Subject: Four-layer puzzle in eight colours

Hello,

We sell twisty puzzles to collectors, through hobby shops and our own site. Our customers keep asking for a four-layer puzzle that isn't a plain cube. We want one shaped like a rhombicuboctahedron: a 4x4x4 cube with its edges and corners cut back to the inner layers. It has eight colours, one for each octant when solved. Every layer and every half must turn both ways without end, and the outline must be the same after each quarter turn. We expect to sell 20,000 a year.

It must stand in our display case, which is an 80 mm cube inside, and weigh no more than 160 g. Each coloured patch should be at least 10 mm across at its narrowest, and no fasteners should be in sight.

A layer should turn with the fingertips, at 0.2 N m or less, and stay where it is left. People play fast, so it must still turn when another layer has been left 2 degrees out of line.

It will be handled roughly. A hard twist of 1.5 N m on a jammed layer must break nothing, nor must a 110 N squeeze on any face. We'll mark it as unsuitable for children under three, but I'd still like every outside part to stay in against the 90 N pull of EN 71-1.

It may leave the works at 12 euros at most, with tooling spread over three years.

Our maker is a general toy and games factory. It has stamping, painting, printing, woodwork, injection and blow moulding, ultrasonic welding, die cutting and assembly benches. Its suppliers cover magnets, bearings, castings, springs, fasteners, films, electronics and packaging.

Please send us a design we can tool from.

Regards,
Product manager, puzzles

---

## What four layers ask for

Four layers on three axes give 56 seen pieces: 24 centres, 24 edges and 8 corners. Each carries one colour patch, seven to an octant.

The turning axes come out where four centres meet, so no seen piece stands on an axis. Whatever holds the puzzle together has to be hidden.

The load cases are:

- **Jammed twist:** 1.5 N m taken by one corner, whose tile is 30 mm from the axis, is 1500 / 30 = 50 N sideways.
- **Pull:** 90 N outward on a corner splits into 90 / √3 = 52 N along each of three axes.
- **Squeeze:** 110 N inward on any tile.

## How big, and how heavy

The outline is 69 mm across the square faces and 70 mm across the oblong ones. It encloses about 210 cm³, so solid ABS would weigh about 220 g. The pieces must therefore be hollow, and as designed the puzzle comes to 130 g. Grown to 79 mm across the oblong faces with the same walls, it would weigh about 130 × (79/70)² = 166 g, which is too much.

Inner layers 15 mm wide give 14.6 mm tiles, with room for a 12 mm patch and a black border.

## What holds it together

| Choice | Option | Sized for this brief | Result |
|---|---|---|---|
| Inside | Ball with T-slots for the centres' feet | Slot and foot at ±0.1 mm each turn 0.2 mm of play into 0 to 0.4 mm: tight or loose | Loses |
| | Buried fifth layer, with a sprung plate on each axis | Springs take up the play | Chosen |
| Tension | Fixed screws | 2° out of line is 1.1 mm at 32 mm radius, against 0.2 mm of play: jams | Loses |
| | Springs | Layers can lift and ride into line | Chosen |
| Hidden layer | Left free | 2° of drift blocks the other two axes in the same way | Loses |
| | Sprung ball detents | More balls and springs to buy and fit in every puzzle | Loses on cost |
| | Bump moulded on each pillar | No extra piece | Chosen |
| Colour | Coloured tiles | 8 colours × 3 shapes = 24 moulding runs to sort | Loses on cost |
| | Black tiles with films | 3 moulds and 3 cutting dies | Chosen |

A core carries six pillars. Each pillar's flange presses a centre plate on the feet of four centres and four small inner edges. These lie over the tabs of the edges and large inner edges, and the edges hold the corners' feet. The flat sides of the pieces bear on each other like the stones of a vault, so nothing falls inward.

## Tracks that serve three axes

The tracks in which one layer runs on the next are surfaces of revolution about that turn's axis. The hidden layer has a rim of 31.9 mm outside radius, 14.8 mm wide. Feet reach about 3.5 mm under it.

Each outer layer has a ring of feet about 50 mm across that sinks 5.3 mm into the next layer. The ring has only 3° of cone, because a steeper one would wedge its neighbours apart under a pull. Rounded corners and ramps lead in the feet of a layer that is slightly out of line.

## Springs that give, but not too far

The spring has 0.5 mm wire, 4.5 mm outside diameter and 5 active coils. Its rate is 79,000 × 0.5⁴ / (8 × 4³ × 5) = 1.9 N/mm. Fitted at 4.5 mm from 7.5 mm free, it gives 5.8 N.

I estimate that each plate settles 0.6 mm inward as the play closes, which leaves 4.6 N. The spring goes solid at about 8 × 0.5 = 4.0 mm, so the lift is then 1.1 mm. More than 4 mm of the ring of feet stays engaged.

The pillar turns with neither plate nor layer, so play can't loosen its screw. Half-round dogs key it to the core and leave it free to slide.

## Making the hidden layer follow one side

Each pillar's flange carries an arc of 6 mm radius. It stands in a recess of 6.3 mm radius in the centres' heads. All six arcs point to one octant, so in a half turn the same side always carries the hidden layer. The four recesses of a face form a full circle, so an outer layer turns freely round the arc. The same circle is the way in for the screwdriver, and the centres' caps cover it, but for a gap about 1.4 mm wide where their four rounded corners meet. A black film disc, 4.8 mm across like the screw's head, hides the head there.

## Pieces, materials and moulds

At these counts every plastic piece except the films is injection moulded.

| Piece | Per puzzle | Material | Process and what it asks |
|---|---|---|---|
| Centre | 24 | ABS | Hollow from the face; two slides form the grooves over the foot |
| Edge | 24 | ABS | Core forms the groove, a slide the hollow |
| Corner | 8 | ABS | Two slides close round the stem |
| Centre, edge and corner caps | 24, 24, 8 | ABS | Two-plate moulds; ribbed press-fit plugs |
| Centre plate | 6 | ABS | Two-plate mould, parted at the flange's seat |
| Small inner edge | 24 | ABS | Cored from the crown; gate underneath, off the rims |
| Large inner edge | 12 | ABS | Parted on its middle plane, cored from both sides |
| Pillar | 6 | Acetal, to slide on ABS | Split lengthwise; slide for well and bump |
| Core | 1 | PA6, to take formed threads | Parted through four arms; side pins |
| Films | 56 | PVC, self-adhesive | Die cut, with rounded corners |
| Black disc | 6 | PVC film, self-adhesive | Die cut, 4.8 mm across |
| Spring | 6 | Spring steel | Coiled, closed ends |

The bought parts are six 2.5 × 25 mm tapping screws and six ISO 7092 washers, size 2.5.

## Closing a puzzle from outside

1. Cement and press the caps into the edges and corners.
2. Put plates on the pillars. Fit the four side pillars to the core with washers, springs and screws, and stick a black disc on each screw's head.
3. Build the bottom layer round its pillar, screw it on and add its disc.
4. Build up the second layer, the hidden ring and the third layer, with the tracks greased.
5. Build the top layer aside and lower it on. Drive its screw through the opening between the four uncapped centres, until the underside of the head is 28.5 mm from the middle, and add its disc.
6. Cement and press in the centres' caps, then apply the films.

## Check against the brief

| Target | Verdict |
|---|---|
| 80 mm case | Met: 70.2 mm over the films |
| 160 g | Met: 130 g |
| Patches 10 mm | Met: 12 mm at the narrowest |
| Endless turns, same outline | Met in the geometry: all nine cuts run on tracks round about their own axes, and a quarter turn brings the outline back onto itself |
| No fasteners in sight | Met: the centres' caps cover the screws, and a black film disc covers each head, a little of which would otherwise show through the 1.4 mm gap where four caps meet |
| 0.2 N m | Missed at moments: I estimate 0.02 to 0.12 N m running, but peaks up to about 0.4 N m in a tight grip with layers out of line. The plates and small inner edges need longer ramps, to be tried on samples for this peak and for the catch noted below; they cost bearing length |
| Stays where left | To be tested; it relies on spring friction |
| Turns with a layer 2° out | To be tested; a rare catch is possible |
| 1.5 N m jam | To be tested; about 35 MPa in a corner's stem if one corner takes it all. ABS yields at about 40 MPa, and the sharp inner corner where stem meets head raises the stress, so it needs a radius or a thicker stem first |
| 110 N squeeze | To be tested, once the bending of the edges' tabs under a squeezed centre has been worked out |
| 90 N pull | **Missed:** I estimate that a corner comes out, unbroken, at 8 to 10 N, and a centre at about 8 N if drawn straight |
| 12 euros | Not costed; films on black caps, moulded-in bumps and repeated pieces serve it, while the undercuts' slides and the cementing count against it. A verdict needs quotes for parts and bench time, with the moulds spread over 3 × 20,000 = 60,000 puzzles |

A real lock against the pull would need undercut tracks in every piece. Loose pieces can choke a small child whatever the warning says, so the simpler moulds must give way to these, made to hold 90 N yet let the layers lift on their springs, at the cost of extra slides and a new way to close the puzzle. The warning for under threes is still essential.

Other trade-offs and open points:

- Pinching two opposite centres while their outer layer turns can make it catch, at an estimated 6 N; the longer ramps must cure this.
- The hidden layer may lag by nearly 4° while a misaligned layer pulls in. That can block the other two axes. The 0.3 mm of play round the arcs gives only about 0.5° of it, so besides a closer fit there, the rest of the slack must be traced on samples and taken out.
- Draft opens the play to about 0.5 mm at the far ends of some sides.
- Some sections of the corner and large inner edge are about 4 mm thick and may sink, so packing and cooling must be settled with the moulder.
- Each centre cap hangs on one plug in a corner, whose press fit alone is good for perhaps 20 to 50 N. That would miss the 90 N by 40 to 70 N, and a loose cap can choke a child. All 56 caps are therefore cemented in, the centres' under the tile as well as round the plug, which takes bench time. The cemented caps have still to be proved at 90 N.
- The edge cap's gate must be trimmed flush, or it rubs on the next layer.
- The small inner edge's mould has two undrafted shut-offs, which will wear and should be replaceable inserts.

The model below still lacks the undercuts, longer ramps, closer guiding of the hidden layer and stronger corner stems, and can't be released without them.

design.py (build123d, millimetres) builds the pieces and their assembly, and ends with product, the parts list, where each made piece names the folder of its shop programs. Its other words: bodies: what moves as one, the first standing still; joins: how the copies of a body hold; joints: a tree, each at 0 in the pose drawn; followers: pushed along until they touch; order: each copy with the way it comes from, and how far; show: about six seconds of the product at work; yearly: how many are made in a year; spec: the ratings, loads, sizes and flows of such a product.

FILE: design.py
"""Eight-colour 4x4x4 twisty puzzle in the shape of a rhombicuboctahedron."""
import math

from build123d import *


# Outside
WIDTH = 70  # across opposite oblong faces
LAYER = 15
SLOPE = 27
TRIANGLE = 25  # side of a corner's tile
ROUND, TILE_EDGE = 1, 0.7
STICKER, STICKER_LONG, STICKER_TRIANGLE, STICKER_ROUND = 12, 23, 19.5, 1.5
FILM = 0.1

# Mouldings
PLAY = 0.2  # between layers; drawn open, though the springs close it where the pieces bear
WALL, LAND, LEAD_IN, ROOT = 1.2, 0.6, 0.5, 0.4
DRAFT, POCKET_DRAFT, HOOK_DRAFT = 0.6, 1.5, 3
CAP, PLUG, PLUG_WALL = 1.5, 3, 1.1
SNUG, PRESS, RIB_R = 0.02, 0.3, 0.2  # interference across a cap's plug, and across its crush ribs
EDGE_ROOM, EDGE_DEEP, CORNER_ROOM, CORNER_DEEP, CORNER_SEAT = 14.5, 6.8, 11.5, 5.8, 22
CENTRE_DEEP, STEM_ROOM, STEM_DEEP = 7.8, 8, 4.5
CORING_LONG, CORING_WIDE, WEB_CORING = 12, 3.4, 4.6

# Tracks, measured from the middle of the puzzle
BALL, HOOK = 32, 28.5  # top and underside of the rim of the hidden middle layer
RIM, WEB = LAYER / 2, LAYER / 4  # half widths of that layer
TRACK, TRACK_FLOOR, TRACK_CONE = 25, 9.5, 3  # ring of feet of an outer layer, widest at their roots
VAULT, SOLE = 26.5, 22.5  # undersides of the centres, and of the edges and corners
CENTRE_FOOT, CENTRE_HEEL = 8, 22.5
NECK_ROUND, PLATE_ROUND, TRACK_RAMP, PLATE_RAMP = 2, 3, 20, 12  # corners and ramps that lead the passing pieces in

# Core, pillars and springs, measured along an arm
ARM_D, ARM_END, DOG, TAKE_UP, PILOT_D, PILOT_DEEP = 6, 12, 5, 1.2, 2, 10
PILLAR_D, PILLAR_TOP, FLANGE_D, FLANGE_SEAT, PLATE_BORE = 7.2, 31, 12.6, 12.9, 8.2
BUMP_R, BUMP_WALL, BUMP_BACK, BUMP_PLAY = 6, 1.5, 1.2, 0.3
WELL_D, WELL_FLOOR, BORE_D = 5.2, 23.5, 2.7
SCREW_D, SCREW_LONG, SCREW_TIP, HEAD_D, HEAD_HIGH = 2.5, 25, 2, 4.8, 2.1
WASHER_D, WASHER_THICK = 5, 0.5  # ISO 7092 size 2.5
WIRE, SPRING_D, COILS, SPRING_FREE, SPRING_FITTED = 0.5, 4.5, 5, 7.5, 4.5  # solid before a foot can leave its track

GAP = PLAY / 2
SIDE = LAYER - PLAY
TILE = SIDE - PLAY  # the caps stand back from the faces that slide
NECK = LAYER - RIM - PLAY
POCKET = NECK - 2 * WALL
BESIDE = RIM / 2  # from the middle of a tile to the hollow beside the hidden layer
HALF = WIDTH / math.sqrt(2) - LAYER  # from the middle of the puzzle to a square face
FLANGE_UNDER = PILLAR_TOP - WALL
SPRING_FROM = WELL_FLOOR + WASHER_THICK
SPRING_TO = SPRING_FROM + SPRING_FITTED  # the screw is driven to this depth, which sets the tension; the nylon's grip holds it

# The turning pieces have the middle of the puzzle as their origin; caps and stickers have the middle of their face.
X, Y, Z = AXES = Vector(1, 0, 0), Vector(0, 1, 0), Vector(0, 0, 1)
TO_EDGE = Plane((0, 0, 0), x_dir=Y - X, z_dir=X + Y)
TO_CORNER = Plane((0, 0, 0), x_dir=Y - X, z_dir=X + Y + Z)
CENTRE_FACE = Plane((LAYER / 2, LAYER / 2, HALF))
EDGE_FACE = Plane(Pos(Z=LAYER / 2) * TO_EDGE.offset(WIDTH / 2).location)
CORNER_FACE = TO_CORNER.offset((HALF + 2 * LAYER) / math.sqrt(3))
ARMS = [Plane((0, 0, 0), x_dir=X + Y + Z - a, z_dir=a * s) for a in AXES for s in (1, -1)]  # x points to the bump


def tan(degrees):
    return math.tan(math.radians(degrees))


def oblong(long, wide, radius, x=0, y=0):
    with BuildSketch() as outline:
        with Locations((x, y)):
            RectangleRounded(long, wide, radius)
    return outline.face()


def triangle(side, radius):
    with BuildSketch() as outline:
        RegularPolygon(side / math.sqrt(3), 3, rotation=90)
        fillet(outline.vertices(), radius)
    return outline.face()


def turned(*profile, axis=Z):
    """A profile of (radius, height) revolved about an axis."""
    back = -X if axis == Z else -Z
    with BuildPart() as body:
        with BuildSketch(Plane((0, 0, 0), x_dir=back, z_dir=back.cross(axis))):
            Polygon(*profile, align=None)
        revolve(axis=Axis((0, 0, 0), axis))
    return body.part


def ball(radius):
    return Solid.make_sphere(radius, Plane((0, 0, 0), x_dir=-X - Y - Z, z_dir=X - Y), angle1=-90)


def drum(axis, radius, at, cone, floor):
    """A conical drum about a turning axis, with this radius at that height."""
    with BuildPart() as body:
        add(turned((0, floor), *[(radius + (h - at) * tan(cone), h) for h in (floor, BALL)], (0, BALL), axis=axis))
        if floor:
            fillet(body.edges().filter_by(GeomType.CIRCLE), ROOT)
    return body.part


def hook(axis, grow, floor=0):
    """What lies under the rim of a hidden layer."""
    return drum(axis, HOOK + grow, WEB, HOOK_DRAFT, floor)


def track(axis, grow, floor=0):
    """The ring of feet that an outer layer sinks into the next one."""
    return drum(axis, TRACK + grow, LAYER, TRACK_CONE, floor)


def ends(part):
    """The edges round the top and the bottom of an extrusion, except on the middle plane."""
    return [e for f in part.faces().filter_by(Axis.Z) if f.center().Z > GAP / 2 for e in f.edges()]


def wedge(bottom, top, taper=DRAFT):
    """The room between two outer cuts, rounded where it meets its neighbours."""
    with BuildPart() as room:
        with BuildSketch(Plane((LAYER + GAP, LAYER + GAP, bottom))):
            Rectangle(SLOPE, SLOPE, align=Align.MIN)
        extrude(amount=top - bottom, taper=taper)
        fillet(ends(room.part), ROUND)
    return room.part


def peak():
    """The room between three outer cuts, rounded likewise."""
    with BuildPart() as room:
        with Locations((X + Y + Z) * (LAYER + GAP)):
            Box(SLOPE, SLOPE, SLOPE, align=Align.MIN)
        fillet(room.edges(), LEAD_IN)
    return room.part


def tabs(bottom, top):
    """The foot of an edge: a tab under the centres on each side."""
    tip, root, back = TRACK_FLOOR + GAP, LAYER + 2 * PLAY, TRACK + PLAY
    heel = SOLE * math.sqrt(2) - tip
    with BuildPart() as foot:
        with BuildSketch(Plane.XY.offset(bottom)):
            Polygon((heel, tip), (back, tip), (back, root), (root, back), (tip, back), (tip, heel), align=None)
        extrude(amount=top - bottom, taper=DRAFT)
        for axis in (X, Y):
            add(track(axis, -GAP), mode=Mode.INTERSECT)
        fillet([e for e in ends(foot.part) if min(e.center().X, e.center().Y) < LAYER], LEAD_IN)
    return foot.part


def coring(wide, mouth, floor):
    """A pocket in the side of an edge's foot."""
    with BuildPart() as pocket:
        with BuildSketch(Plane((0, 0, mouth), x_dir=X + Y)):
            with Locations((SOLE + WALL + wide / 2, 0)):
                SlotOverall(CORING_LONG, wide, rotation=90)
        extrude(amount=floor - mouth, taper=POCKET_DRAFT)
        fillet(pocket.edges().filter_by_position(Axis.Z, floor - GAP, floor + GAP), ROOT)
    return pocket.part


def hollow(face, mouth, floor, depth):
    """The room under a cap: a straight seat for its plug, then tapering to the floor."""
    with BuildPart() as room:
        for outline, down in ((mouth, PLUG + PLAY), (floor, depth)):
            with BuildSketch(face.offset(-CAP - down)):
                add(outline)
        loft()
        fillet(room.faces().sort_by(Axis(face.location))[0].edges(), ROOT)
        extrude(face * mouth, -CAP - PLUG - PLAY)
    return room.part


CENTRE_MOUTH = oblong(POCKET, POCKET, WALL, BESIDE, BESIDE)
EDGE_MOUTH = oblong(EDGE_ROOM, POCKET, WALL, 0, BESIDE)
CORNER_MOUTH = triangle(CORNER_ROOM, WALL)
FLOOR = POCKET - 2 * PLAY


def make_centre():
    seat, deep = CENTRE_FACE.offset(-CAP), HALF - CAP - CENTRE_HEEL
    with BuildPart() as foot:  # hooks under the plate and two small inner edges
        with BuildSketch(Plane((WEB + GAP, WEB + GAP, HOOK))):
            RectangleRounded(CENTRE_FOOT, CENTRE_FOOT, ROUND, align=Align.MIN)
        extrude(amount=CENTRE_HEEL - HOOK, taper=DRAFT)
        for axis in (X, Y):
            add(hook(axis, -GAP), mode=Mode.INTERSECT)
    with BuildPart() as pockets:
        with BuildSketch(seat):
            with Locations((BESIDE, LAND - BESIDE), (LAND - BESIDE, BESIDE)):
                RectangleRounded(POCKET, POCKET, WALL)
        extrude(amount=-POCKET, taper=POCKET_DRAFT)
        add(ball(BALL + GAP + WALL), mode=Mode.SUBTRACT)
        fillet(pockets.faces().filter_by(GeomType.SPHERE).edges(), ROOT)
        add(hollow(CENTRE_FACE, CENTRE_MOUTH, oblong(FLOOR, FLOOR, ROUND, BESIDE, BESIDE), CENTRE_DEEP))
    with BuildPart() as centre:
        with BuildSketch(seat) as head:
            Rectangle(SIDE, SIDE)
            with Locations((-LAYER / 2, -LAYER / 2)):  # the wall that the pillar's bump catches, and the way to the screw
                Circle(BUMP_R + BUMP_PLAY, mode=Mode.SUBTRACT)
            fillet(head.vertices(), ROUND)
        extrude(amount=-deep, taper=DRAFT)
        add(ball(BALL + GAP), mode=Mode.SUBTRACT)
        extrude(seat * oblong(NECK, NECK, NECK_ROUND, BESIDE, BESIDE), -deep, taper=DRAFT)  # neck
        add(foot.part)
        fillet([e for e in centre.edges(Select.NEW) if e.bounding_box().min.Z > TRACK], ROOT)
        for cut in (track(X, GAP), track(Y, GAP), ball(VAULT), pockets.part):
            add(cut, mode=Mode.SUBTRACT)
    return centre.part


def make_edge():
    with BuildPart() as groove:  # runs on the hidden layer
        add(ball(BALL + GAP))
        split(bisect_by=Plane.XY.offset(RIM + GAP), keep=Keep.BOTTOM)
        add(hook(Z, -GAP, WEB + GAP), mode=Mode.SUBTRACT)
        fillet(groove.faces().filter_by(Axis.Z).sort_by(Axis.Z)[-1].edges(), ROOT)
    with BuildPart() as edge:
        with BuildSketch(EDGE_FACE.offset(-CAP)):
            Trapezoid(SLOPE - 2 * (CAP + LAND), LAYER, 90 - DRAFT)
        extrude(amount=SOLE + PLAY + CAP - WIDTH / 2)
        add(wedge(GAP, LAYER - GAP), mode=Mode.INTERSECT)
        add(track(Z, GAP, TRACK_FLOOR - GAP), mode=Mode.SUBTRACT)  # takes the corner's foot
        add(tabs(WEB + GAP, TRACK_FLOOR - GAP))
        add(groove.part, mode=Mode.SUBTRACT)
        add(coring(CORING_WIDE, WEB, RIM), mode=Mode.SUBTRACT)
        add(hollow(EDGE_FACE, EDGE_MOUTH, oblong(FLOOR, FLOOR, ROUND, 0, BESIDE), EDGE_DEEP), mode=Mode.SUBTRACT)
    return edge.part


def make_corner():
    with BuildPart() as foot:  # stem and three lobes
        with Locations((X + Y + Z) * (TRACK_FLOOR + GAP)):
            Box(LAYER, LAYER, LAYER, align=Align.MIN)
        for axis in AXES:
            add(track(axis, -GAP), mode=Mode.INTERSECT)
        fillet(foot.edges(), LEAD_IN)
        split(bisect_by=TO_CORNER.offset(SOLE))
    with BuildPart() as corner:
        extrude(CORNER_FACE.offset(-CAP) * triangle(CORNER_SEAT, ROUND), -LAYER)
        add(peak(), mode=Mode.INTERSECT)
        add(foot.part)
        with BuildSketch(TO_CORNER.offset(SOLE)):  # cores the foot
            add(triangle(STEM_ROOM, LEAD_IN))
        extrude(amount=STEM_DEEP, taper=POCKET_DRAFT, mode=Mode.SUBTRACT)
        add(hollow(CORNER_FACE, CORNER_MOUTH, triangle(FLOOR, ROUND), CORNER_DEEP), mode=Mode.SUBTRACT)
    return corner.part


def cap(tile, mouth, room=None):
    """A tile with rounded edges and a hollow, ribbed plug, bevelled underneath to the room that it turns in."""
    with BuildPart() as lid:
        extrude(tile, -CAP)
        fillet(lid.edges().group_by(Axis.Z)[-1], TILE_EDGE)
        if room:
            add(room, mode=Mode.INTERSECT)
        with BuildSketch(Plane.XY.offset(-CAP)):
            offset(mouth, SNUG / 2)
            offset(mouth, -PLUG_WALL, mode=Mode.SUBTRACT)
            corners = offset(mouth, PRESS / 2 - RIB_R, mode=Mode.PRIVATE).edges().filter_by(GeomType.CIRCLE)
        extrude(amount=-PLUG)
        chamfer(lid.faces().sort_by(Axis.Z)[0].outer_wire().edges(), PLAY)
        tip = PLAY - CAP - PLUG
        with Locations(*[arc @ 0.5 for arc in corners]):  # tapered crush ribs, where they can't bulge a sliding face
            add(turned((0, tip), (RIB_R, tip + LAND), (RIB_R, -CAP), (0, -CAP)))
    return lid.part


def make_centre_cap():
    return cap(oblong(TILE, TILE, ROUND), CENTRE_MOUTH)


def make_edge_cap():
    return cap(oblong(SLOPE, TILE, ROUND), EDGE_MOUTH, EDGE_FACE.to_local_coords(wedge(GAP, LAYER - GAP, 0)))


def make_corner_cap():
    return cap(triangle(TRIANGLE, ROUND), CORNER_MOUTH, CORNER_FACE.to_local_coords(peak()))


def sticker(outline):
    with BuildPart() as film:
        extrude(outline, FILM)
    return film.part


def make_square_sticker():
    return sticker(oblong(STICKER, STICKER, STICKER_ROUND))


def make_oblong_sticker():
    return sticker(oblong(STICKER_LONG, STICKER, STICKER_ROUND))


def make_triangle_sticker():
    return sticker(triangle(STICKER_TRIANGLE, STICKER_ROUND))


def make_large_inner_edge():
    with BuildPart() as inner:
        add(wedge(0, RIM - GAP))
        split(bisect_by=TO_EDGE.offset(SOLE + PLAY))
        add(hook(Z, GAP, WEB - GAP), mode=Mode.SUBTRACT)
        add(tabs(0, WEB - GAP))
        add(coring(WEB_CORING, WEB + ROOT, WALL / 2), mode=Mode.SUBTRACT)
        mirror(about=Plane.XY)
        add(ball(BALL - GAP), mode=Mode.INTERSECT)
    return inner.part


def make_small_inner_edge():
    top = Plane(((RIM + LAYER) / 2, 0, BALL))
    with BuildPart() as tongue:  # lies under the plate
        with BuildSketch(Plane((RIM, 0, BALL))):
            RectangleRounded(2 * (RIM - WEB) - PLAY, 2 * WEB - PLAY, ROUND)
        extrude(amount=SOLE - BALL)
        add(hook(X, -GAP), mode=Mode.INTERSECT)
    with BuildPart() as pocket:
        extrude(top * oblong(POCKET, POCKET, WALL), TRACK + GAP + WALL - BALL, taper=POCKET_DRAFT)
    with BuildPart() as ramps:  # lead the feet of an outer layer under it
        with BuildSketch(Plane.YZ):
            mouth = TRACK + LEAD_IN
            Polygon((0, SOLE), (RIM, SOLE), (RIM, mouth), (WEB, mouth), (0, mouth - WEB * tan(TRACK_RAMP)), align=None)
            mirror(about=Plane.YZ)
        extrude(amount=LAYER)
    with BuildPart() as inner:
        extrude(top * oblong(NECK, 2 * RIM - PLAY, NECK_ROUND), SOLE - BALL, taper=DRAFT)
        add(ball(BALL - GAP), mode=Mode.INTERSECT)
        for axis in (Y, -Y):
            add(hook(axis, GAP, WEB - GAP), mode=Mode.SUBTRACT)
        add(tongue.part)
        for cut in (track(X, GAP), ball(VAULT), pocket.part, ramps.part):
            add(cut, mode=Mode.SUBTRACT)
    return inner.part


def make_centre_plate():
    with BuildPart() as plate:
        with BuildSketch(Plane.XY.offset(FLANGE_UNDER)):
            RectangleRounded(2 * RIM - PLAY, 2 * RIM - PLAY, PLATE_ROUND)
        extrude(amount=BALL - HOOK, taper=DRAFT, both=True)
        add(ball(BALL - LEAD_IN), mode=Mode.INTERSECT)  # clear of the grooves' roofs, so that it can't cock in them
        with Locations((0, 0, BALL)):
            CounterBoreHole(PLATE_BORE / 2, FLANGE_SEAT / 2, BALL - FLANGE_UNDER)
        fillet(plate.faces().filter_by(Axis.Z).sort_by(Axis.Z)[-1].outer_wire().edges(), ROOT)
        for axis in (X, Y, -X, -Y):  # no play here: the spring presses the plate on the feet
            add(hook(axis, -GAP, WALL), mode=Mode.SUBTRACT)
            add(turned((0, RIM - LAND), (HOOK, RIM - LAND), (HOOK + LEAD_IN, RIM), (0, RIM), axis=axis), mode=Mode.SUBTRACT)  # lead-in
        heel, rise = HOOK - LEAD_IN, RIM * tan(PLATE_RAMP)  # the corners rise like the tips of skis
        add(turned((0, heel - rise), (2 * RIM, heel + rise), (2 * RIM, BALL), (0, BALL)), mode=Mode.INTERSECT)
    return plate.part


def dog_cut():
    """Takes half of a stem away, from its tip at the origin up; the other half stays, as a dog."""
    with BuildPart() as cut:
        with BuildSketch(Plane((GAP + DOG * tan(DRAFT), 0, 0))):
            Rectangle(ARM_D, 2 * ARM_D, align=(Align.MAX, Align.CENTER))
        extrude(amount=DOG, taper=DRAFT)
        fillet(ends(cut.part), ROOT)
    return cut.part


def make_pillar():
    tip = ARM_END + TAKE_UP
    with BuildPart() as pillar:
        add(turned((BORE_D / 2 + GAP, tip), (ARM_D / 2, tip), (ARM_D / 2, WELL_FLOOR - 2 * WALL), (PILLAR_D / 2, WELL_FLOOR - WALL - PLAY),
                   (PILLAR_D / 2, FLANGE_UNDER), (FLANGE_D / 2, FLANGE_UNDER), (FLANGE_D / 2, PILLAR_TOP),
                   (WELL_D / 2 + GAP, PILLAR_TOP), (WELL_D / 2, WELL_FLOOR), (BORE_D / 2, WELL_FLOOR)))
        fillet(pillar.edges().filter_by_position(Axis.Z, FLANGE_UNDER - GAP, FLANGE_UNDER + GAP), ROOT)
        with BuildSketch(Plane((0, 0, PILLAR_TOP), x_dir=X - Y)) as bump:  # stands under one centre's cap, and keeps the hidden layer aligned
            Circle(BUMP_R)
            Circle(BUMP_R - BUMP_WALL, mode=Mode.SUBTRACT)
            with Locations((BUMP_BACK, BUMP_BACK)):
                Rectangle(BUMP_R, BUMP_R, align=Align.MIN, mode=Mode.INTERSECT)
            fillet(bump.vertices(), LEAD_IN)
        extrude(amount=HALF - CAP - BUMP_PLAY - PILLAR_TOP)
        fillet(pillar.faces().sort_by(Axis.Z)[-1].edges(), PLAY)
        add(Pos(Z=tip) * dog_cut(), mode=Mode.SUBTRACT)
    return pillar.part


def make_core():
    with BuildPart() as arm:
        with BuildSketch(Plane.XY.rotated((0, 0, 45))):
            Circle(ARM_D / 2 + ARM_END * tan(DRAFT))
        extrude(amount=ARM_END + DOG, taper=DRAFT)
        add(Pos(Z=ARM_END + DOG) * Rot(Y=180) * dog_cut(), mode=Mode.SUBTRACT)  # turns all bumps toward one octant
    with BuildPart() as core:
        with Locations(*ARMS):
            add(arm.part)
        fillet([e for e in core.edges() if e.center().length < ARM_D], LEAD_IN)
        for plane in ARMS:  # pilot holes; the upright two meet, which cores the hub
            floor = 0 if plane.z_dir.Z else ARM_END - PILOT_DEEP
            add(plane * turned((0, floor), (PILOT_D / 2 - (ARM_END - floor) * tan(DRAFT), floor), (PILOT_D / 2, ARM_END),
                               (BORE_D / 2, ARM_END), (BORE_D / 2 + GAP, ARM_END + DOG), (0, ARM_END + DOG)), mode=Mode.SUBTRACT)
    return core.part


def ring(outside, inside, high):
    with BuildPart() as tube:
        with BuildSketch():
            Circle(outside / 2)
            Circle(inside / 2, mode=Mode.SUBTRACT)
        extrude(amount=high)
    return tube.part


def make_spring():
    return ring(SPRING_D, SPRING_D - 2 * WIRE, SPRING_FITTED)


def make_washer():
    return ring(WASHER_D, BORE_D, WASHER_THICK)


def make_screw():
    with BuildPart() as screw:
        add(turned((0, -SCREW_LONG), (SCREW_D / 10, -SCREW_LONG), (SCREW_D / 2, SCREW_TIP - SCREW_LONG),
                   (SCREW_D / 2, 0), (HEAD_D / 2, 0), (HEAD_D / 2, HEAD_HIGH), (0, HEAD_HIGH)))
        fillet(screw.edges().sort_by(Axis.Z)[-1], ROUND)
        with BuildSketch(Plane.XY.offset(HEAD_HIGH)):  # cross recess
            Rectangle(SCREW_D, LAND)
            Rectangle(LAND, SCREW_D)
        extrude(amount=-HEAD_HIGH / 2, mode=Mode.SUBTRACT)
    return screw.part


def make_black_disc():
    """Hides a screw's head, which would show where four caps meet."""
    return turned((0, 0), (HEAD_D / 2, 0), (HEAD_D / 2, FILM), (0, FILM))


# A cell (i, j, k) names a place by its layer on each axis: 0 hidden, 1 inner, 2 outer, with the side as its sign.
POSE = Pos(Z=HALF + FILM) * Rot(Z=-135)
MIDDLE = POSE.position
TURNS = [Plane((0, 0, 0), x_dir=a * s, z_dir=b * t) for a in AXES for b in AXES if a != b for s in (1, -1) for t in (1, -1)]


def places(*cell):
    """The cells that the 24 turns of a cube take this one to, each with its place."""
    return dict(sorted({tuple(map(round, t.from_local_coords(cell))): POSE * t.location for t in TURNS}.items()))


CENTRES, EDGES, CORNERS = places(1, 1, 2), places(2, 2, 1), places(2, 2, 2)
SMALL, LARGE, PLATES = places(1, 0, 2), places(2, 2, 0), places(0, 0, 2)
PILLARS = [POSE * arm.location for cell in PLATES for arm in ARMS if arm.z_dir * 2 == Vector(cell)]
TILES = {"square": (CENTRES, CENTRE_FACE), "oblong": (EDGES, EDGE_FACE), "triangle": (CORNERS, CORNER_FACE)}
COLOURS = {"Green": ((1, 1, 1), "#30b85e"), "Red": ((-1, 1, 1), "#e02a26"), "Grey": ((1, -1, 1), "#c9ccd4"),
           "Yellow": ((-1, -1, 1), "#f4ee3c"), "White": ((1, 1, -1), "#ffffff"), "Purple": ((-1, 1, -1), "#7c3f86"),
           "Blue": ((1, -1, -1), "#3f68e0"), "Orange": ((-1, -1, -1), "#f58220")}


def tiles(shape, colour=None):
    """The faces of one shape: all of them, or those in the octant of one colour."""
    cells, face = TILES[shape]
    return {cell: place * face.location for cell, place in cells.items()
            if not colour or all(c * side > 0 for c, side in zip(cell, COLOURS[colour][0]))}


if __name__ == "__main__":
    core, pillar, plate = make_core(), make_pillar(), make_centre_plate()
    washer, spring, screw, disc = make_washer(), make_spring(), make_screw(), make_black_disc()
    small, large = make_small_inner_edge(), make_large_inner_edge()
    centre, edge, corner = make_centre(), make_edge(), make_corner()
    centre_cap, edge_cap, corner_cap = make_centre_cap(), make_edge_cap(), make_corner_cap()

    square_film, oblong_film, triangle_film = make_square_sticker(), make_oblong_sticker(), make_triangle_sticker()
    assembly = Compound(children=[
        POSE * core,  # Core-1
        *[p * pillar for p in PILLARS],  # Pillar
        *[p * Pos(Z=WELL_FLOOR) * washer for p in PILLARS],  # Washer
        *[p * Pos(Z=SPRING_FROM) * spring for p in PILLARS],  # Spring
        *[p * Pos(Z=SPRING_TO) * screw for p in PILLARS],  # Screw
        *[p * Pos(Z=SPRING_TO + HEAD_HIGH) * disc for p in PILLARS],  # Black disc
        *[p * plate for p in PLATES.values()],  # Centre plate
        *[p * small for p in SMALL.values()],  # Small inner edge
        *[p * large for p in LARGE.values()],  # Large inner edge
        *[p * centre for p in CENTRES.values()],  # Centre
        *[p * edge for p in EDGES.values()],  # Edge
        *[p * corner for p in CORNERS.values()],  # Corner
        *[p * centre_cap for p in tiles("square").values()],  # Centre cap
        *[p * edge_cap for p in tiles("oblong").values()],  # Edge cap
        *[p * corner_cap for p in tiles("triangle").values()],  # Corner cap

        *[p * square_film for p in tiles("square", "Green").values()],  # Green square sticker
        *[p * oblong_film for p in tiles("oblong", "Green").values()],  # Green oblong sticker
        *[p * triangle_film for p in tiles("triangle", "Green").values()],  # Green triangle sticker
        *[p * square_film for p in tiles("square", "Red").values()],  # Red square sticker
        *[p * oblong_film for p in tiles("oblong", "Red").values()],  # Red oblong sticker
        *[p * triangle_film for p in tiles("triangle", "Red").values()],  # Red triangle sticker
        *[p * square_film for p in tiles("square", "Grey").values()],  # Grey square sticker
        *[p * oblong_film for p in tiles("oblong", "Grey").values()],  # Grey oblong sticker
        *[p * triangle_film for p in tiles("triangle", "Grey").values()],  # Grey triangle sticker
        *[p * square_film for p in tiles("square", "Yellow").values()],  # Yellow square sticker
        *[p * oblong_film for p in tiles("oblong", "Yellow").values()],  # Yellow oblong sticker
        *[p * triangle_film for p in tiles("triangle", "Yellow").values()],  # Yellow triangle sticker
        *[p * square_film for p in tiles("square", "White").values()],  # White square sticker
        *[p * oblong_film for p in tiles("oblong", "White").values()],  # White oblong sticker
        *[p * triangle_film for p in tiles("triangle", "White").values()],  # White triangle sticker
        *[p * square_film for p in tiles("square", "Purple").values()],  # Purple square sticker
        *[p * oblong_film for p in tiles("oblong", "Purple").values()],  # Purple oblong sticker
        *[p * triangle_film for p in tiles("triangle", "Purple").values()],  # Purple triangle sticker
        *[p * square_film for p in tiles("square", "Blue").values()],  # Blue square sticker
        *[p * oblong_film for p in tiles("oblong", "Blue").values()],  # Blue oblong sticker
        *[p * triangle_film for p in tiles("triangle", "Blue").values()],  # Blue triangle sticker
        *[p * square_film for p in tiles("square", "Orange").values()],  # Orange square sticker
        *[p * oblong_film for p in tiles("oblong", "Orange").values()],  # Orange oblong sticker
        *[p * triangle_film for p in tiles("triangle", "Orange").values()],  # Orange triangle sticker
    ])


def named(piece, cells=PLATES):
    return {cell: f"{piece}-{n}" for n, cell in enumerate(cells, 1)}


PIECES = (named("Centre", CENTRES) | named("Edge", EDGES) | named("Corner", CORNERS)
          | named("Small inner edge", SMALL) | named("Large inner edge", LARGE) | named("Centre plate"))
CAPS = named("Centre cap", CENTRES) | named("Edge cap", EDGES) | named("Corner cap", CORNERS)
STICKERS = {cell: name for c in COLOURS for shape in TILES for cell, name in named(f"{c} {shape} sticker", tiles(shape, c)).items()}
OUTWARD = {cell: Plane(place).z_dir for shape in TILES for cell, place in tiles(shape).items()}


def way(move):
    """A move along the puzzle's own axes, as it stands."""
    return (POSE * Pos(move)).position - MIDDLE


def put(cell, *path, **how):
    """One piece, by its moves from its place outward; edges and corners come with their caps on."""
    cell = tuple(cell)
    return {"put": [("@" if cell in EDGES | CORNERS else "") + PIECES[cell]], "path": [way(move) for move in path], **how}


def lay_on(names, cells):
    return [{"put": [names[cell]], "from": OUTWARD[cell], "travel": LAYER} for cell in cells]


def group(name, steps, move):
    return [{"group": name, "steps": steps}, {"put": ["@" + name], "path": [way(move)]}]


def row(cell, along, move, neighbours=(1, -1)):
    """An inner edge between its neighbours, put together in the hand and fitted as one."""
    name = PIECES[tuple(cell)]
    return group(f"row of {name}", [{"put": [name]}] + [put(cell + along * n, along * n * LAYER) for n in neighbours], move)


def post(side):
    """The plate goes over its pillar's stem, up to the flange."""
    return [{"put": [named("Pillar")[tuple(side * 2)]]}, put(side * 2, -side * BALL)]


def screwed_on(name, steps, side):
    """A post, or a layer built round it, goes on its arm; the screw is driven before the centres get their caps."""
    return group(name, steps, side * WIDTH) + [
        {"put": [named(piece)[tuple(side * 2)]], "from": way(side), "travel": HALF} for piece in ("Washer", "Spring", "Screw", "Black disc")]


def outer_layer(side):
    steps = post(side) + [put(side * 2 + s, s * LAYER) for s in (Y, -Y)]
    for s in (X, -X):
        steps += row(side * 2 + s, Y, s * BALL) + row(side * 2 + s * 2, Y, s * BALL)
    for s in (Y, -Y):
        steps += row(side * 2 + s * 2, X, s * BALL, (1, -1, 2, -2))
    return steps


def order():
    up, sides, upright = Z * WIDTH, (X, Y, -X, -Y), [(i, j) for i in (2, -2) for j in (2, -2)]
    steps = [{"group": PIECES[c], "steps": [{"put": [PIECES[c]]}, *lay_on(CAPS, [c])]} for c in EDGES | CORNERS]
    steps += [{"put": ["Core-1"]}]
    for n, s in enumerate(sides, 1):
        steps += screwed_on(f"post {n}", post(s), s)
    steps += screwed_on("bottom layer", outer_layer(-Z), -Z)
    # second layer: the pieces go down an upright edge, then sideways under their plate
    steps += [put(s * 2 - Z, up, turn={"at": MIDDLE, "axis": Z, "angle": 45}) for s in sides]
    steps += [put(s * 2 + Z.cross(s) * n - Z, Z.cross(s) * n * RIM, up) for s in sides for n in (1, -1)]
    steps += [put((*e, level), up) for level in (-1, 0) for e in upright]
    for s in sides:  # hidden ring: the small inner edges swing down their track, between plate and large inner edge
        steps += [put(s * 2 + Z.cross(s) * n, up, turn={"at": MIDDLE, "axis": way(s.cross(Z)), "angle": 35}) for n in (1, -1)]
    steps += [put((*e, 1), up) for e in upright]
    for s in sides:  # third layer
        steps += row(s * 2 + Z, Z.cross(s), up)
    return steps + screwed_on("top layer", outer_layer(Z), Z) + lay_on(CAPS, CENTRES) + lay_on(STICKERS, STICKERS)


# The puzzle has nine cuts, three on each axis, and each turns without end in both senses.
# The joints are those of one scramble, with one kind of turn (axis, layers) on each axis
MOVES = {"outer layer": (Y, [2]), "half": (X, [-1, -2]), "inner layer": (Z, [-1])}
QUARTER = 90


def moves_of(cell):
    """The moves that carry the piece which starts in this cell; pieces with the same moves make one body."""
    at, moves = Vector(cell), ()
    for name, (axis, layers) in MOVES.items():
        if round(at.dot(axis)) in layers:
            at, moves = at.rotate(Axis((0, 0, 0), axis), QUARTER), (*moves, name)
    return moves


CARRIED = {cell: moves_of(cell) for cell in PIECES}
BODIES = {moves: " + ".join(moves) or "core" for moves in sorted(sorted(set(CARRIED.values())), key=len)}
RUBS = {"outer layer": [PIECES[0, 2, 0], named("Pillar")[0, 2, 0]], "half": [PIECES[-2, 0, 0], named("Pillar")[-2, 0, 0]],
        "inner layer": [PIECES[2, 1, -1], PIECES[2, 0, 0]]}  # one of the many pairs that the springs press in a cut


def hinge(moves):
    name, first = BODIES[moves], moves[0]
    joint = {"name": name, "type": "hinge", "on": BODIES[moves[1:]], "moves": name, "at": MIDDLE, "axis": way(MOVES[first][0]),
             "lifted": True}  # it is picked up to be turned
    if name in MOVES:  # it is free whenever the other axes stand at any whole quarter turn, zero included
        joint |= {"after": dict.fromkeys(list(MOVES)[:list(MOVES).index(name)], QUARTER), "holds_by": RUBS[name]}
    return joint


def pushes(moves):
    """The outermost neighbours by which the rest of its layer pushes a body on, one pair for each sense."""
    pairs = [(a, b) for a in CAPS for b in CAPS if math.dist(a, b) in (1, 2) and (CARRIED[a], CARRIED[b]) == (moves, moves[:1])]
    pairs.sort(key=lambda p: Vector(p[1]).cross(Vector(p[0])).dot(MOVES[moves[0]][0]) / math.dist(*p))
    return [{"joint": BODIES[moves], "between": [PIECES[a], PIECES[b]], "pushed": True} for a, b in (pairs[0], pairs[-1])]


product = {
    "name": "Eight-colour 4x4x4 twisty puzzle",
    "yearly": 20000,
    "pieces": {
        **{name: {"folder": name.lower().replace(" ", "_"), "material": "ABS", "finish": "black plastic"} for name in (
            "Centre", "Edge", "Corner", "Centre cap", "Edge cap", "Corner cap", "Centre plate", "Small inner edge", "Large inner edge")},
        **{f"{colour} {shape} sticker": {"folder": f"{shape}_sticker", "material": "PVC", "finish": f"{shade} plastic"}
           for colour, (_, shade) in COLOURS.items() for shape in TILES},
        "Core": {"folder": "core", "material": "PA6", "finish": "white plastic"},
        "Pillar": {"folder": "pillar", "material": "acetal (POM)", "finish": "white plastic"},
        "Spring": {"folder": "spring", "material": "spring steel", "finish": "steel"},
        "Black disc": {"folder": "black_disc", "material": "PVC", "finish": "black plastic"},
        "Washer": {"bought": f"washer ISO 7092 size {SCREW_D}", "material": "steel", "finish": "zinc steel"},
        "Screw": {"bought": f"TAPPING {SCREW_D}x{SCREW_LONG}"},
    },
    "bodies": {body: [name for names in (PIECES, CAPS, STICKERS) for cell, name in names.items() if CARRIED[cell] == moves]
               for moves, body in BODIES.items()},
    # the caps are cemented as well as pressed in; the stickers and discs hold by their own adhesive
    "joins": [[CAPS[c], PIECES[c], "press"] for c in CAPS] + [[STICKERS[c], CAPS[c], "glue"] for c in CAPS]
             + [[named("Black disc")[c], named("Screw")[c], "glue"] for c in PLATES],
    "joints": [hinge(moves) for moves in BODIES if moves],
    "followers": [push for moves in BODIES if len(moves) > 1 for push in pushes(moves)],
    "order": order(),  # the tracks are greased, and each plate is held up against its spring as the feet go under it
    "show": [{"move": {m: QUARTER}, "seconds": 1} for m in ("outer layer", "half", "inner layer")]
            + [{"move": {m: 4 * QUARTER if m == "inner layer" else 0}, "seconds": 1.2} for m in reversed(MOVES)],
    "spec": {"size": [WIDTH, WIDTH, 69], "grams": 130,
             # a hard twist on a jammed layer, and the pull and the squeeze of EN 71-1
             "loads": [{"joint": "outer layer", "newton_metres": 1.5},
                       {"on": PIECES[2, 2, 2], "newtons": 90, "way": OUTWARD[2, 2, 2]},
                       *[{"on": CAPS[c], "newtons": 110, "way": -OUTWARD[c]} for c in ((1, 1, 2), (2, 2, 1), (2, 2, 2))]]},
}
